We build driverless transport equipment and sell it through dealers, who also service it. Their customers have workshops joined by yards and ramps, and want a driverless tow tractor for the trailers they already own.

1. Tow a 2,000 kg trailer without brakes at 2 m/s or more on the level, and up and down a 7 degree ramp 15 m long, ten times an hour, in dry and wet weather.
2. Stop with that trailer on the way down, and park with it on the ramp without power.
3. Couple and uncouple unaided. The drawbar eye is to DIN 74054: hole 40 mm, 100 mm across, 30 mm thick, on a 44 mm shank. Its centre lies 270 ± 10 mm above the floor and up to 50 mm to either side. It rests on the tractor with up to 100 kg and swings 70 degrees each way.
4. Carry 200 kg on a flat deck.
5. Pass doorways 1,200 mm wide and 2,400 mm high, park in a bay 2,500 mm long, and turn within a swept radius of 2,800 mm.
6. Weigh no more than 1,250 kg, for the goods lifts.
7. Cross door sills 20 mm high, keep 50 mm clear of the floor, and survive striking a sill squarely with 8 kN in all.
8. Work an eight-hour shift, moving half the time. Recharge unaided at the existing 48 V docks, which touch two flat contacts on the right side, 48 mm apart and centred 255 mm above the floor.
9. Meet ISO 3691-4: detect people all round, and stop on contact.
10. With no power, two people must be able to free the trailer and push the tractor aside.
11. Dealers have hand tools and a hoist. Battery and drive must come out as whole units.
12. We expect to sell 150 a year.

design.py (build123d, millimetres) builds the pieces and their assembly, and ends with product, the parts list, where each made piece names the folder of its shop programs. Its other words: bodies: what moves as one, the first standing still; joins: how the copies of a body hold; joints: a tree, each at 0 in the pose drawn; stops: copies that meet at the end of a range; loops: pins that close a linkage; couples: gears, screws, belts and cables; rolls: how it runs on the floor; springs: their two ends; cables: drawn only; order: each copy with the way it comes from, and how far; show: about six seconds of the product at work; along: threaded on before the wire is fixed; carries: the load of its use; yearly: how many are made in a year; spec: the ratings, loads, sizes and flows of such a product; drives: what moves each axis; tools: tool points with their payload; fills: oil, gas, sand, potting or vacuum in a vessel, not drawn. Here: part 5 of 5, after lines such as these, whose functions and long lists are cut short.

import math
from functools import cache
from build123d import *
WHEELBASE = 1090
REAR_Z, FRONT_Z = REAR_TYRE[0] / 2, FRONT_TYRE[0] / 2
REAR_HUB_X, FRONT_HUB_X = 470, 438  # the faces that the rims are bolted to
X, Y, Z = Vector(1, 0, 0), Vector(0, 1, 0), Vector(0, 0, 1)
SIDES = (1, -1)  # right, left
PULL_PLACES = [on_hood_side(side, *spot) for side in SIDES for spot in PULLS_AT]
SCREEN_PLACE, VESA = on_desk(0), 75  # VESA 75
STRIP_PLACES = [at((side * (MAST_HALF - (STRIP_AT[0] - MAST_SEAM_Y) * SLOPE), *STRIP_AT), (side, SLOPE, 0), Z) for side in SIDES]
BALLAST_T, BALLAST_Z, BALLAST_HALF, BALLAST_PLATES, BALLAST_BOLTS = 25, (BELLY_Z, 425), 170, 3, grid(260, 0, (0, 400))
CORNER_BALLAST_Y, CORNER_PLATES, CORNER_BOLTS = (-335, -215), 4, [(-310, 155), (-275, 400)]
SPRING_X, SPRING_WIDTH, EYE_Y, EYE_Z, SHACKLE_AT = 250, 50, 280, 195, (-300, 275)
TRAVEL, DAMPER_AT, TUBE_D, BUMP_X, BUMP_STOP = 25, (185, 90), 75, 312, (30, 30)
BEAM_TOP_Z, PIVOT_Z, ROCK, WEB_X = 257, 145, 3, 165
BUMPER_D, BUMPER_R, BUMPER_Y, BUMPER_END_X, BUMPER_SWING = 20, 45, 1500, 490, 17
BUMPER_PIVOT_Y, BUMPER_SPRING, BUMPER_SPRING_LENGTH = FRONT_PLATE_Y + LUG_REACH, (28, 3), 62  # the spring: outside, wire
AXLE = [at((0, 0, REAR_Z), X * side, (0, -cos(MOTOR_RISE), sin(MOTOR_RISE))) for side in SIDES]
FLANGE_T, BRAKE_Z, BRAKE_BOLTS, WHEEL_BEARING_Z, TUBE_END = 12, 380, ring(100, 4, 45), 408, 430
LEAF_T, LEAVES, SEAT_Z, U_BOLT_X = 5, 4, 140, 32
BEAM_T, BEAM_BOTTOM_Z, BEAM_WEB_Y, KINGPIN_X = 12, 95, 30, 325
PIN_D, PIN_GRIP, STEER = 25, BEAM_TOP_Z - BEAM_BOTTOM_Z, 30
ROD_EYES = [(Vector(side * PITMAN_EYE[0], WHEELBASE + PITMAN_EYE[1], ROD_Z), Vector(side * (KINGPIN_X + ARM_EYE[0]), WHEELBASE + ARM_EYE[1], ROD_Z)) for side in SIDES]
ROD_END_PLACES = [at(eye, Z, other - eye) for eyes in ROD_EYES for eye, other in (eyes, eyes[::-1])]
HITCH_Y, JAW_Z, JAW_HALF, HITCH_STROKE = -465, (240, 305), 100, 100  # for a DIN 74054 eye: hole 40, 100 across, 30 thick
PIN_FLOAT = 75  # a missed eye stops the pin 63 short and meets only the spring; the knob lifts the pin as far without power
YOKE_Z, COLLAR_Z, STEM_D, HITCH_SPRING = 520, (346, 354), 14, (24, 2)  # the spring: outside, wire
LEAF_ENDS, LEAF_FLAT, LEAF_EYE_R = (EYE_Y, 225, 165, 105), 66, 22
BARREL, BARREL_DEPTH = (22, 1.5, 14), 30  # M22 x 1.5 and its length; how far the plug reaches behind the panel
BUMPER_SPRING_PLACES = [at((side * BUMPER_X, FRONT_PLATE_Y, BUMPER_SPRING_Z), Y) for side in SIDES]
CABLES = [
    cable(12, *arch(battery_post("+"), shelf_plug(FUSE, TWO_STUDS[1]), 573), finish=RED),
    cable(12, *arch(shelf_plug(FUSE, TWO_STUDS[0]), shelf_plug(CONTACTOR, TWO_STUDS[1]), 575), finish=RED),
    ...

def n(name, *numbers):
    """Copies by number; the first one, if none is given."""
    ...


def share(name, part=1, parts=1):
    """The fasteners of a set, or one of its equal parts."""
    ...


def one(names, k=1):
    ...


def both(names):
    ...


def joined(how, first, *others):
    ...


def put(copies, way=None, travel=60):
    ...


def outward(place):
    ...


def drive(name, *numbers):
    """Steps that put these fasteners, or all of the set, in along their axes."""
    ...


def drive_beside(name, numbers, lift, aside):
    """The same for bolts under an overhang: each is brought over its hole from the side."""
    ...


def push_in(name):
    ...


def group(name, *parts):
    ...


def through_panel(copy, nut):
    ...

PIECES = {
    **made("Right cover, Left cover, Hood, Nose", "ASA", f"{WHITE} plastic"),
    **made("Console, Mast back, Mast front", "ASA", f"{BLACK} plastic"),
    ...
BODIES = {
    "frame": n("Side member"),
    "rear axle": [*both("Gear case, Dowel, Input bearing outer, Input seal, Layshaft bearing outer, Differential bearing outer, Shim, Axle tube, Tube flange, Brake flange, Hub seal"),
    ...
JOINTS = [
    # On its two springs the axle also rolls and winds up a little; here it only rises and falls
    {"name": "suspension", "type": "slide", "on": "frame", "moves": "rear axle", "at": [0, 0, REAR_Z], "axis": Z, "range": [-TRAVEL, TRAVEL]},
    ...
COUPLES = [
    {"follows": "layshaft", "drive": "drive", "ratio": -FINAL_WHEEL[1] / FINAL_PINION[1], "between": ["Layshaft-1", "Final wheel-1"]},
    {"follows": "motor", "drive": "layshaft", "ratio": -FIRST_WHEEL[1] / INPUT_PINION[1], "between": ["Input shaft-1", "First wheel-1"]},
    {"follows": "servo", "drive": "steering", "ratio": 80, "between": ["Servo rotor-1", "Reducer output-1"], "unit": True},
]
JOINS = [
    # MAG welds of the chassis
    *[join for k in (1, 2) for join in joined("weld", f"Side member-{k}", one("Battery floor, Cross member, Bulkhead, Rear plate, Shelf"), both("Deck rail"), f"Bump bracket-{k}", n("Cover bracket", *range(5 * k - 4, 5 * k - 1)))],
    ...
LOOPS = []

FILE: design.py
for k, (side, word) in enumerate(zip(SIDES, ("right", "left")), 1):
    BODIES |= {f"rear {word} wheel": [*one("Half shaft, Side gear, Wheel bearing inner, Brake drum, Axle nut, Hub cap, Rear rim, Rear tyre", k), *share("Wheel bolt", k, 2)],
               f"{word} knuckle": [*one("Knuckle, Knuckle arm, Stub axle, Hub spacer, Front backplate, Thrust bearing, Grease nipple", k), *n("Bush", 2 * k - 1, 2 * k), *n("Hub bearing inner", 2 * k - 1, 2 * k), *n("Axle nut", k + 2),
                                   *share("Stub screw", k, 2), *one("Rod end ball, Rod washer, Rod bolt, Rod nut", 2 * k)],
               f"front {word} wheel": [*one("Front hub, Front drum, Front rim, Front tyre", k), *one("Hub seal, Hub cap", k + 2), *n("Hub bearing outer", 2 * k - 1, 2 * k), *share("Front wheel bolt", k, 2)],
               f"{word} tie rod": [*n("Tie rod", k), *n("Rod end", 2 * k - 1, 2 * k), *n("Jam nut", 2 * k - 1, 2 * k)]}
    JOINTS += [{"name": f"rear {word} wheel", "type": "hinge", "on": "rear axle", "moves": f"rear {word} wheel", "at": [side * WHEEL_BEARING_Z, 0, REAR_Z], "axis": -X},
               {"name": f"{word} kingpin", "type": "hinge", "on": "front beam", "moves": f"{word} knuckle", "at": [side * KINGPIN_X, WHEELBASE, FRONT_Z], "axis": Z},
               {"name": f"front {word} wheel", "type": "hinge", "on": f"{word} knuckle", "moves": f"front {word} wheel", "at": [side * FRONT_HUB_X, WHEELBASE, FRONT_Z], "axis": -X},
               # The rod ends are ball joints; as the linkage lies in one plane, they are taken as hinges
               {"name": f"{word} tie rod", "type": "hinge", "on": "steering arm", "moves": f"{word} tie rod", "at": ROD_EYES[k - 1][0], "axis": Z}]
    LOOPS += [{"between": [f"{word} tie rod", f"{word} knuckle"], "at": ROD_EYES[k - 1][1], "axis": Z}]
    # In a bend the differential lets the two wheels turn at different speeds; here both turn with its carrier
    COUPLES += [{"follows": f"rear {word} wheel", "drive": "drive", "ratio": 1, "between": [f"Side gear-{k}", "Differential-1"], "unit": True}]
    JOINS += [*joined("weld", f"Axle tube-{k}", one("Tube flange, Brake flange", k), n("Spring seat", 2 * k - 1, 2 * k)), *joined("weld", f"Knuckle-{k}", f"Knuckle arm-{k}"),
              *joined("press", f"Gear case-{k}", f"Input seal-{k}"),
              *joined("press", f"Axle tube-{k}", one("Hub seal, Wheel bearing outer", k)), *joined("press", f"Half shaft-{k}", f"Wheel bearing inner-{k}"),
              *joined("press", f"Shackle block-{k}", f"Shackle bush-{k}"),
              *joined("press", f"Brake drum-{k}", f"Hub cap-{k}"), *joined("press", f"Knuckle-{k}", n("Bush", 2 * k - 1, 2 * k)), *joined("press", f"Pin boss-{k}", f"Bush-{k + 6}"),
              *joined("press", f"Front hub-{k}", one("Hub seal, Hub cap", k + 2), n("Hub bearing outer", 2 * k - 1, 2 * k))]


def axle_side_steps(k, out):
    """From the gear case out to the drum."""
    return [group(f"axle tube {k}", put(f"Axle tube-{k}"), put(f"Tube flange-{k}", -out, 30), put(f"Brake flange-{k}", out, 80), put(n("Spring seat", 2 * k - 1, 2 * k), -Z),
                  [put("Cable guide-1", -Z)] * (k == 1), put(f"Hub seal-{k}", out, 40)),
            put(f"@axle tube {k}", out, 30), *drive_beside("Tube bolt", range(6 * k - 5, 6 * k + 1), 38, lambda spot: Y * math.copysign(340, spot.Y)),
            group(f"half shaft {k}", put(f"Half shaft-{k}"), put(one("Wheel bearing inner, Wheel bearing outer", k), out, 90)), put(f"@half shaft {k}", out, 420), put(f"Circlip-{k}", out, 75),
            put(f"Brake backplate-{k}", out, 130), *drive("Backplate screw", *range(4 * k - 3, 4 * k + 1)), put(f"Brake drum-{k}", out, 120), *drive("Axle nut", k), put(f"Hub cap-{k}", out, 20)]


def knuckle_steps(k, out):
    return [group(f"knuckle {k}", put(f"Knuckle-{k}"), put(f"Knuckle arm-{k}", -Y), put(f"Bush-{2 * k - 1}", -Z, 30), put(f"Bush-{2 * k}", Z, 30), put(f"Thrust bearing-{k}", Z, 20),
                  drive("Grease nipple", k), put(f"Stub axle-{k}", out, 20), put(f"Front backplate-{k}", out, 115), drive("Stub screw", *range(4 * k - 3, 4 * k + 1))),
            put(f"@knuckle {k}", out, 120), put(f"Kingpin-{k}", -Z, 190), *drive("Axle nut", k + 4),
            group(f"hub {k}", put(f"Front hub-{k}"), put(one("Hub bearing outer, Hub bearing inner", 2 * k - 1), -out, 30), put(f"Hub seal-{k + 2}", -out, 10),
                  put(f"Hub spacer-{k}", out, 60), put(one("Hub bearing outer, Hub bearing inner", 2 * k), out, 40)),
            put(f"@hub {k}", out, 90), *drive("Axle nut", k + 2), put(f"Hub cap-{k + 2}", out, 20), put(f"Front drum-{k}", out, 100)]


def tie_rod_steps(k):
    ends = (2 * k - 1, 2 * k)
    away = {end: -Plane(ROD_END_PLACES[end - 1]).x_dir for end in ends}
    return [group(f"tie rod {k}", put(f"Tie rod-{k}"), *[[put(f"Jam nut-{end}", away[end], 30), put(one("Rod end, Rod end ball", end), away[end], 25)] for end in ends], put(n("Rod washer", *ends), Z, 10)),
            put(f"@tie rod {k}", -Y, 200), *drive("Rod bolt", *ends), *drive("Rod nut", *ends)]


def shaft_bearings(shaft, travel):
    return [put(one(f"{shaft} bearing inner, {shaft} bearing outer", k), X * side, travel) for k, side in enumerate(SIDES, 1)]


TO_MOTOR = Plane(AXLE[0]).x_dir
ORDER = group("tractor",
    # 1. the chassis is welded in its jig, and coated
    put("Battery floor-1"), put("Cross member-1", -Y), put(n("Spring lug", 1, 2, 3, 4), -Y), put("Side member-1", X), put("Side member-2", -X), put("Bulkhead-1", Y),
    put("Bump bracket-1", -X), put("Bump bracket-2", X), put("Shelf-1", Z, 200), put("Rear plate-1", -Y), put(both("Shackle block"), Y), put(both("Deck rail"), Z),
    put(both("Nose web"), Y), put("Front plate-1", Y), put(both("Scanner bracket") + n("Spring lug", 5, 6, 7, 8), Y), put("Nose deck-1", Z, 220), put(both("Post"), Z), put("Header-1", Z), put(both("Panel bar"), Y),
    put(n("Console bracket", 1, 2, 3, 4), Y, 80), put(n("Cover bracket", 1, 2, 3, 4, 5, 11, 12, 13, 14), X), put(n("Cover bracket", 6, 7, 8, 9, 10), -X),
    put("Shackle bush-1", X, 52), put("Shackle bush-2", -X, 52), drive("Rivet nut"),
    *[push_in(name) for name in ("Loom grommet", "Shelf grommet", "Plate grommet", "Tail grommet")], put("Edge trim-1", X, 14), put("Edge trim-2", -X, 14),
    put(both("Bump stop"), -Z, 25), [put(f"Rear ballast-{k + 1}", Y if k < BALLAST_PLATES else -Y, 30) for k in range(2 * BALLAST_PLATES)], drive("Ballast bolt"),
    # 2. the drive axle
    group("drive axle",
          put("Gear case-2"), put(both("Dowel"), X, 15), put("Shim-2", X, 70), put("Differential bearing outer-2", X, 70),
          # the bearings are pressed onto their shafts by the inner rings; the three shafts are meshed, and slide into the seats as one set
          group("gear set", put(["Differential-1", *both("Side gear")]), put("Final wheel-1", -X, 60), drive("Carrier screw"), put("Differential bearing inner-1", X, 25), put("Differential bearing inner-2", -X, 25),
                group("layshaft", put("Layshaft-1"), put("Layshaft key-1", TO_MOTOR, 10), put("First wheel-1", X, 50), shaft_bearings("Layshaft", 20)), put("@layshaft", TO_MOTOR, 70),
                group("input shaft", put("Input shaft-1"), shaft_bearings("Input", 70)), put("@input shaft", TO_MOTOR, 40)),
          put("@gear set", X, 180), group("upper case", put("Gear case-1"), put("Shim-1", -X, 70), put("Differential bearing outer-1", -X, 70)),
          put("@upper case", X, 120), drive("Case screw"), drive("Case nut"), drive("Drain plug"), drive("Breather plug"), put("Input seal-1", X, 55), put("Input seal-2", -X, 55), put(both("Input key"), TO_MOTOR, 10),
          axle_side_steps(1, X), axle_side_steps(2, -X), put(n("Cable grommet", 1, 2, 3), Y, 8),
          put(one("Motor stator, Motor rotor"), X, 50), drive("Motor bolt"), put(one("Parking brake, Parking disc"), -X, 50), drive("Brake screw"),
          [put(one("Leaf spring centre, Front leaf spring, Rear leaf spring", k), -Z, 40) for k in (1, 2)],
          put(n("U-bolt", 1, 2, 3, 4), Z, 160), put(both("Spring plate"), -Z, 40), drive("U-bolt nut"),
          put(both("Damper cushion"), Z, 10), [put(one("Damper body, Damper rod", k), Z, 60) for k in (1, 2)],
          put(n("Damper cushion", 3, 4), -Z, 40), put(both("Damper washer"), -Z, 25), drive("Damper nut", 1, 2), put(n("Damper cushion", 5, 6), Z, 55)),
    # 3. it is lifted in and pinned
    put("@drive axle", -Z, 400), drive("Eye bolt"), put(n("Shackle link", 1, 2, 3, 4), -Z, 200), drive("Shackle bolt"), drive("Spring nut"),
    put(n("Damper cushion", 7, 8), Z, 40), put(n("Damper washer", 3, 4), Z, 25), drive("Damper nut", 3, 4),
    [put(f"Corner ballast-{k + 1}", X if k < CORNER_PLATES else -X, 30) for k in range(2 * CORNER_PLATES)], drive("Corner bolt"),
    # 4. the steered axle
    group("steered axle",
          put("Pivot tube-1"), put("Beam web-1", Y), put("Beam web-2", -Y), put("Beam bottom-1", -Z), put("Beam top-1", Z), put("Bush-5", Y, 30), put("Bush-6", -Y, 30), put("Grease nipple-3", -Z, 36),
          put("Steering arm-1", -Y, 110),
          group("gearmotor", put(one("Reducer case, Reducer output, Servo stator, Servo rotor")), put("Steering key-1", -Y, 10)), put("@gearmotor", Z, 80), drive("Reducer screw"), drive("Pinch screw"),
          knuckle_steps(1, X), knuckle_steps(2, -X),
          [group(f"hanger {k}", put(f"Hanger-{k}"), put(n("Hanger gusset", 2 * k - 1, 2 * k), Y * way)) for k, way in enumerate(SIDES, 1)],
          put("@hanger 1", Y, 40), put("@hanger 2", -Y, 160), put("Kingpin-3", -Y, 190), drive("Axle nut", 7), tie_rod_steps(1), tie_rod_steps(2)),
    put("@steered axle", -Z, 480), drive("Hanger bolt", 1, 2, 3, 4), drive_beside("Hanger bolt", (5, 6, 7, 8), 240, lambda spot: Y * -300),
    # 5. wheels, hitch and bumper
    [put(one(f"{end} rim, {end} tyre", k), X * side, 120) for end in ("Rear", "Front") for k, side in enumerate(SIDES, 1)], drive("Wheel bolt"), drive("Front wheel bolt"),
    group("hitch jaw", put("Lower jaw-1"), put("Pin boss-2", -Z, 30), put("Eye guide-1", Z), put("Upper jaw-1", Z), put("Pin boss-1", Z, 30), put("Hitch plate-1", Y), put("Sensor post-1", Z),
          put("Bush-7", Z, 30), put("Bush-8", -Z, 30)),
    put("@hitch jaw", -Y), drive_beside("Hitch bolt", (1, 2, 3, 4), 32, lambda spot: X * math.copysign(450, spot.X)), put("Eye sensor-1", Z, 15), put(both("Hitch sensor"), -X, 40),
    put(both("Sensor nut"), X, 30), put("Sensor nut-3", Z, 45), put(one("Hitch actuator, Hitch rod"), Z), drive("Actuator screw"),
    put("Hitch pin-1", Z, 140), put("Hitch spring-1", Z, 220), put("Yoke-1", Z, 50), drive("Yoke bolt"), put("Pin nut-1", Z, 35), put("Lift rod-1", Z, 20),
    group("guard", put("Hitch guard-1"), put("Guard lid-1", Z), put("Guard front-1", Y)), put("@guard", Z, 400), drive("Guard screw"), put("Lift knob-1", Z, 20),
    put(both("Safety scanner"), Y), put("Safety scanner-3", -Y), drive("Scanner screw"), put([*both("Tail lamp"), "Brake release-1"], -Y, BARREL_DEPTH + 5),
    group("bumper", put("Bumper hoop-1"), put(both("Bumper arm"), -Y, 30), put("Safety edge-1", Y, 80)),
    drive("Bumper screw"), put(both("Bumper spring"), Y, 20), put("@bumper", Y, 200), drive("Bumper bolt"), drive("Bumper nut"),
    # 6. electrics
    put("Heat plate-1", Z, 200), drive("Heat plate screw"), put(one("Inverter, Contactor, Fuse holder, Master cylinder"), Z, 200), drive("Shelf screw"),
    put("Isolator-1", -X, 20), drive("Isolator screw"),
    put(both("Loom plug"), -Y, 25), drive("Plug screw"), put("Battery-1", Z, 510), drive("Battery screw"),
    group("control panel", put("Control panel-1"),
          put(one("Navigation computer, Safety controller, Router, Steering drive, Inertial unit, Converter 24 V, Converter 12 V, Terminal rail, Fan"), -Y), drive("Unit screw"),
          put("Fan guard-1", -Y, 10), drive("Fan screw"), push_in("Panel grommet"),
          drive("Board standoff"), put("Vehicle board-1", -Y, 20), drive("Board screw")),
    put(n("Panel mount", 1, 2, 3, 4), Y, 15), put("@control panel", Y, 150), drive("Panel screw"), drive("Long standoff"), drive("Door standoff"),
    # 7. covers
    group("console", put("Console-1"), put("Screen-1", outward(SCREEN_PLACE), 20), drive("Screen screw"),
          *[through_panel(copy, nut) for nut, copy in enumerate([*both("Stop button"), *one("Key switch, Reset button, Pendant socket, Speaker")], 7)]),
    put("@console", Y, 500), group("nose", put("Nose-1"), through_panel("Head lamp-1", 5), through_panel("Head lamp-2", 6)), put("@nose", Y, 160), drive("Front screw"),
    group("right side", put("Right cover-1"), through_panel("Ultrasonic sensor-1", 3)),
    group("left side", put("Left cover-1"), through_panel("Ultrasonic sensor-2", 4)), put("@right side", X, 160), put("@left side", -X, 160), drive("Side screw"),
    group("charging plate", put("Charging plate-1"), put(both("Charging bar"), X, 40), drive("Terminal nut", 1, 2, 3, 4), put(both("Cable lug"), -X, 20), drive("Terminal nut", 5, 6)),
    put("@charging plate", X, 50), drive("Charger screw"),
    put("Tower cap-1", -Y, 120), group("door", put("Tower door-1"), put("Pendant holder-1", -Y), put(one("Rating plate, Code plate"), -Y, 10)), {"put": ["@door"], "path": [[0, -14, 0], [0, 0, 40], [0, -100, 0]]}, drive("Door screw"),
    group("hood", put("Hood-1"), *[through_panel(copy, nut) for nut, copy in (*enumerate(both("Marker lamp"), 1), *enumerate(n("Stop button", 3, 4), 13))],
          [put(f"Hood pull-{k}", outward(place), 15) for k, place in enumerate(PULL_PLACES, 1)], drive("Pull screw"), put("Deck plate-1", Z, 15), drive("Deck screw"), drive("Deck nut")),
    put("Deck sheet-1", Z), put("@hood", Z, 170), drive("Hood screw"), put(one("Pendant, Pendant stick"), -Y, 80),
    group("mast back", put("Mast back-1"), put("Camera-1", -Y, 15), drive("Camera screw", 1, 2)), put("@mast back", -Y),
    group("mast front", put("Mast front-1"), put("Antenna-1", -Y, 130), put("Camera-2", Y, 15), drive("Camera screw", 3, 4), [put(f"Lamp strip-{k}", outward(place), 15) for k, place in enumerate(STRIP_PLACES, 1)], drive("Strip screw")),
    put("@mast front", Y, 150), drive("Mast screw"),
    group("lidar", put("Lidar bracket-1"), put("Cable grommet-4", Z, 8), put("Lidar base-1", Z, 15), put("Lidar-1", Z, 15), drive("Lidar screw")), put("@lidar", Z, 100), drive("Bracket screw"),
)["steps"]

product = {
    "name": "Autonomous tow tractor",
    "yearly": 150,
    "pieces": PIECES,
    "bodies": BODIES,
    "joins": JOINS,
    "joints": JOINTS,
    "loops": LOOPS,
    "couples": COUPLES,
    "stops": [{"joint": "suspension", "at": TRAVEL, "between": ["Axle tube-1", "Bump stop-1"]}, {"joint": "suspension", "at": -TRAVEL, "between": ["Damper body-1", "Damper rod-1"]},
              {"joint": "beam rock", "at": -ROCK, "between": ["Beam top-1", "Nose web-1"]}, {"joint": "beam rock", "at": ROCK, "between": ["Beam top-1", "Nose web-2"]},
              {"joint": "pin float", "at": 0, "between": ["Pin nut-1", "Yoke-1"]}, {"joint": "pin float", "at": PIN_FLOAT, "between": ["Hitch pin-1", "Yoke-1"]},
              *[{"joint": "bumper swing", "at": angle, "between": ["Bumper arm-1", "Front plate-1"]} for angle in (0, BUMPER_SWING)]],
    "springs": [*[{"copy": f"{end} leaf spring-{k}", "from": ["frame", [side * SPRING_X, way * EYE_Y, EYE_Z]], "to": ["rear axle", [side * SPRING_X, way * LEAF_FLAT, SEAT_Z]]}
                  for k, side in enumerate(SIDES, 1) for end, way in zip(("Front", "Rear"), SIDES)],
                {"copy": "Hitch spring-1", "from": ["hitch pin", [0, HITCH_Y, COLLAR_Z[1]]], "to": ["hitch yoke", [0, HITCH_Y, YOKE_Z]]},
                *[{"copy": f"Bumper spring-{k}", "from": ["frame", place.position], "to": ["bumper", place.position + Y * BUMPER_SPRING_LENGTH]} for k, place in enumerate(BUMPER_SPRING_PLACES, 1)]],
    "rolls": {"along": Y, "wheels": [[f"{end.lower()} {word} wheel", f"{end} tyre-{k}"] for end in ("Rear", "Front") for k, word in ((1, "right"), (2, "left"))], "driven_by": "rear right wheel"},
    # Drive: 16 and 50 N m through 22.5:1 at 94%. Steering: 2.4 and 7.2 N m through 80:1 at 88%.
    # With 2 t unbraked in tow, the 7 degree ramp asks 4.0 kN, or 760 N m; the rear axle then bears 7.1 kN, and climbs from a friction of 0.56.
    # Downhill the four drums slow the train by 1.1 m/s2 at a friction of 0.7 and by 0.25 at 0.42; the spring brake alone parks it there from 0.63 (dry concrete).
    "drives": [{"joint": "drive", "by": ["Motor stator-1", "Motor rotor-1"], "rated": 338, "peak": 1055, "speed": 750, "brake": True},
               {"joint": "steering", "by": ["Servo stator-1", "Servo rotor-1"], "rated": 169, "peak": 505, "speed": 30},
               {"joint": "hitch lift", "by": ["Hitch actuator-1", "Hitch rod-1"], "rated": 800, "peak": 1000, "speed": 30, "brake": True}],
    "tools": [{"on": "Lower jaw-1", "at": [0, HITCH_Y, JAW_Z[0]], "payload_kg": 100}],  # the drawbar's weight on the jaw
    "carries": [{"on": ["Deck sheet-1"], "newtons": 2000}],  # 200 kg on the hood's deck, which lies on this sheet
    "fills": [{"in": "Gear case-1", "of": "mineral oil", "litres": 1.5}],  # SAE 80W-90 up to the axle's centre, so that both gear wheels dip
    "cables": CABLES,  # their ties and clips are left off
    "order": ORDER,
    "show": [{"move": {"hitch lift": HITCH_STROKE}, "seconds": 0.8}, {"move": {"drive": -120}, "seconds": 1}, {"move": {"hitch lift": 0}, "seconds": 0.8}, {"light": True, "seconds": 0.2},
             {"move": {"drive": 60, "steering": STEER}, "seconds": 1.2}, {"move": {"drive": 240, "steering": -STEER}, "seconds": 1.4}, {"move": {"drive": 360, "steering": 0}, "seconds": 1}],
    "spec": {"grams": 1100000, "volts": 48, "watts": 5000,
             "loads": [{"on": "Hitch pin-1", "newtons": 5500, "way": [0, -1, 0], "at": [0, HITCH_Y, sum(JAW_Z) / 2]},  # the drive's peak pull
                       {"on": "Pivot tube-1", "newtons": 8000, "way": [0, -1, 0], "at": [0, WHEELBASE, PIVOT_Z]}]},  # both front wheels strike a door sill
}
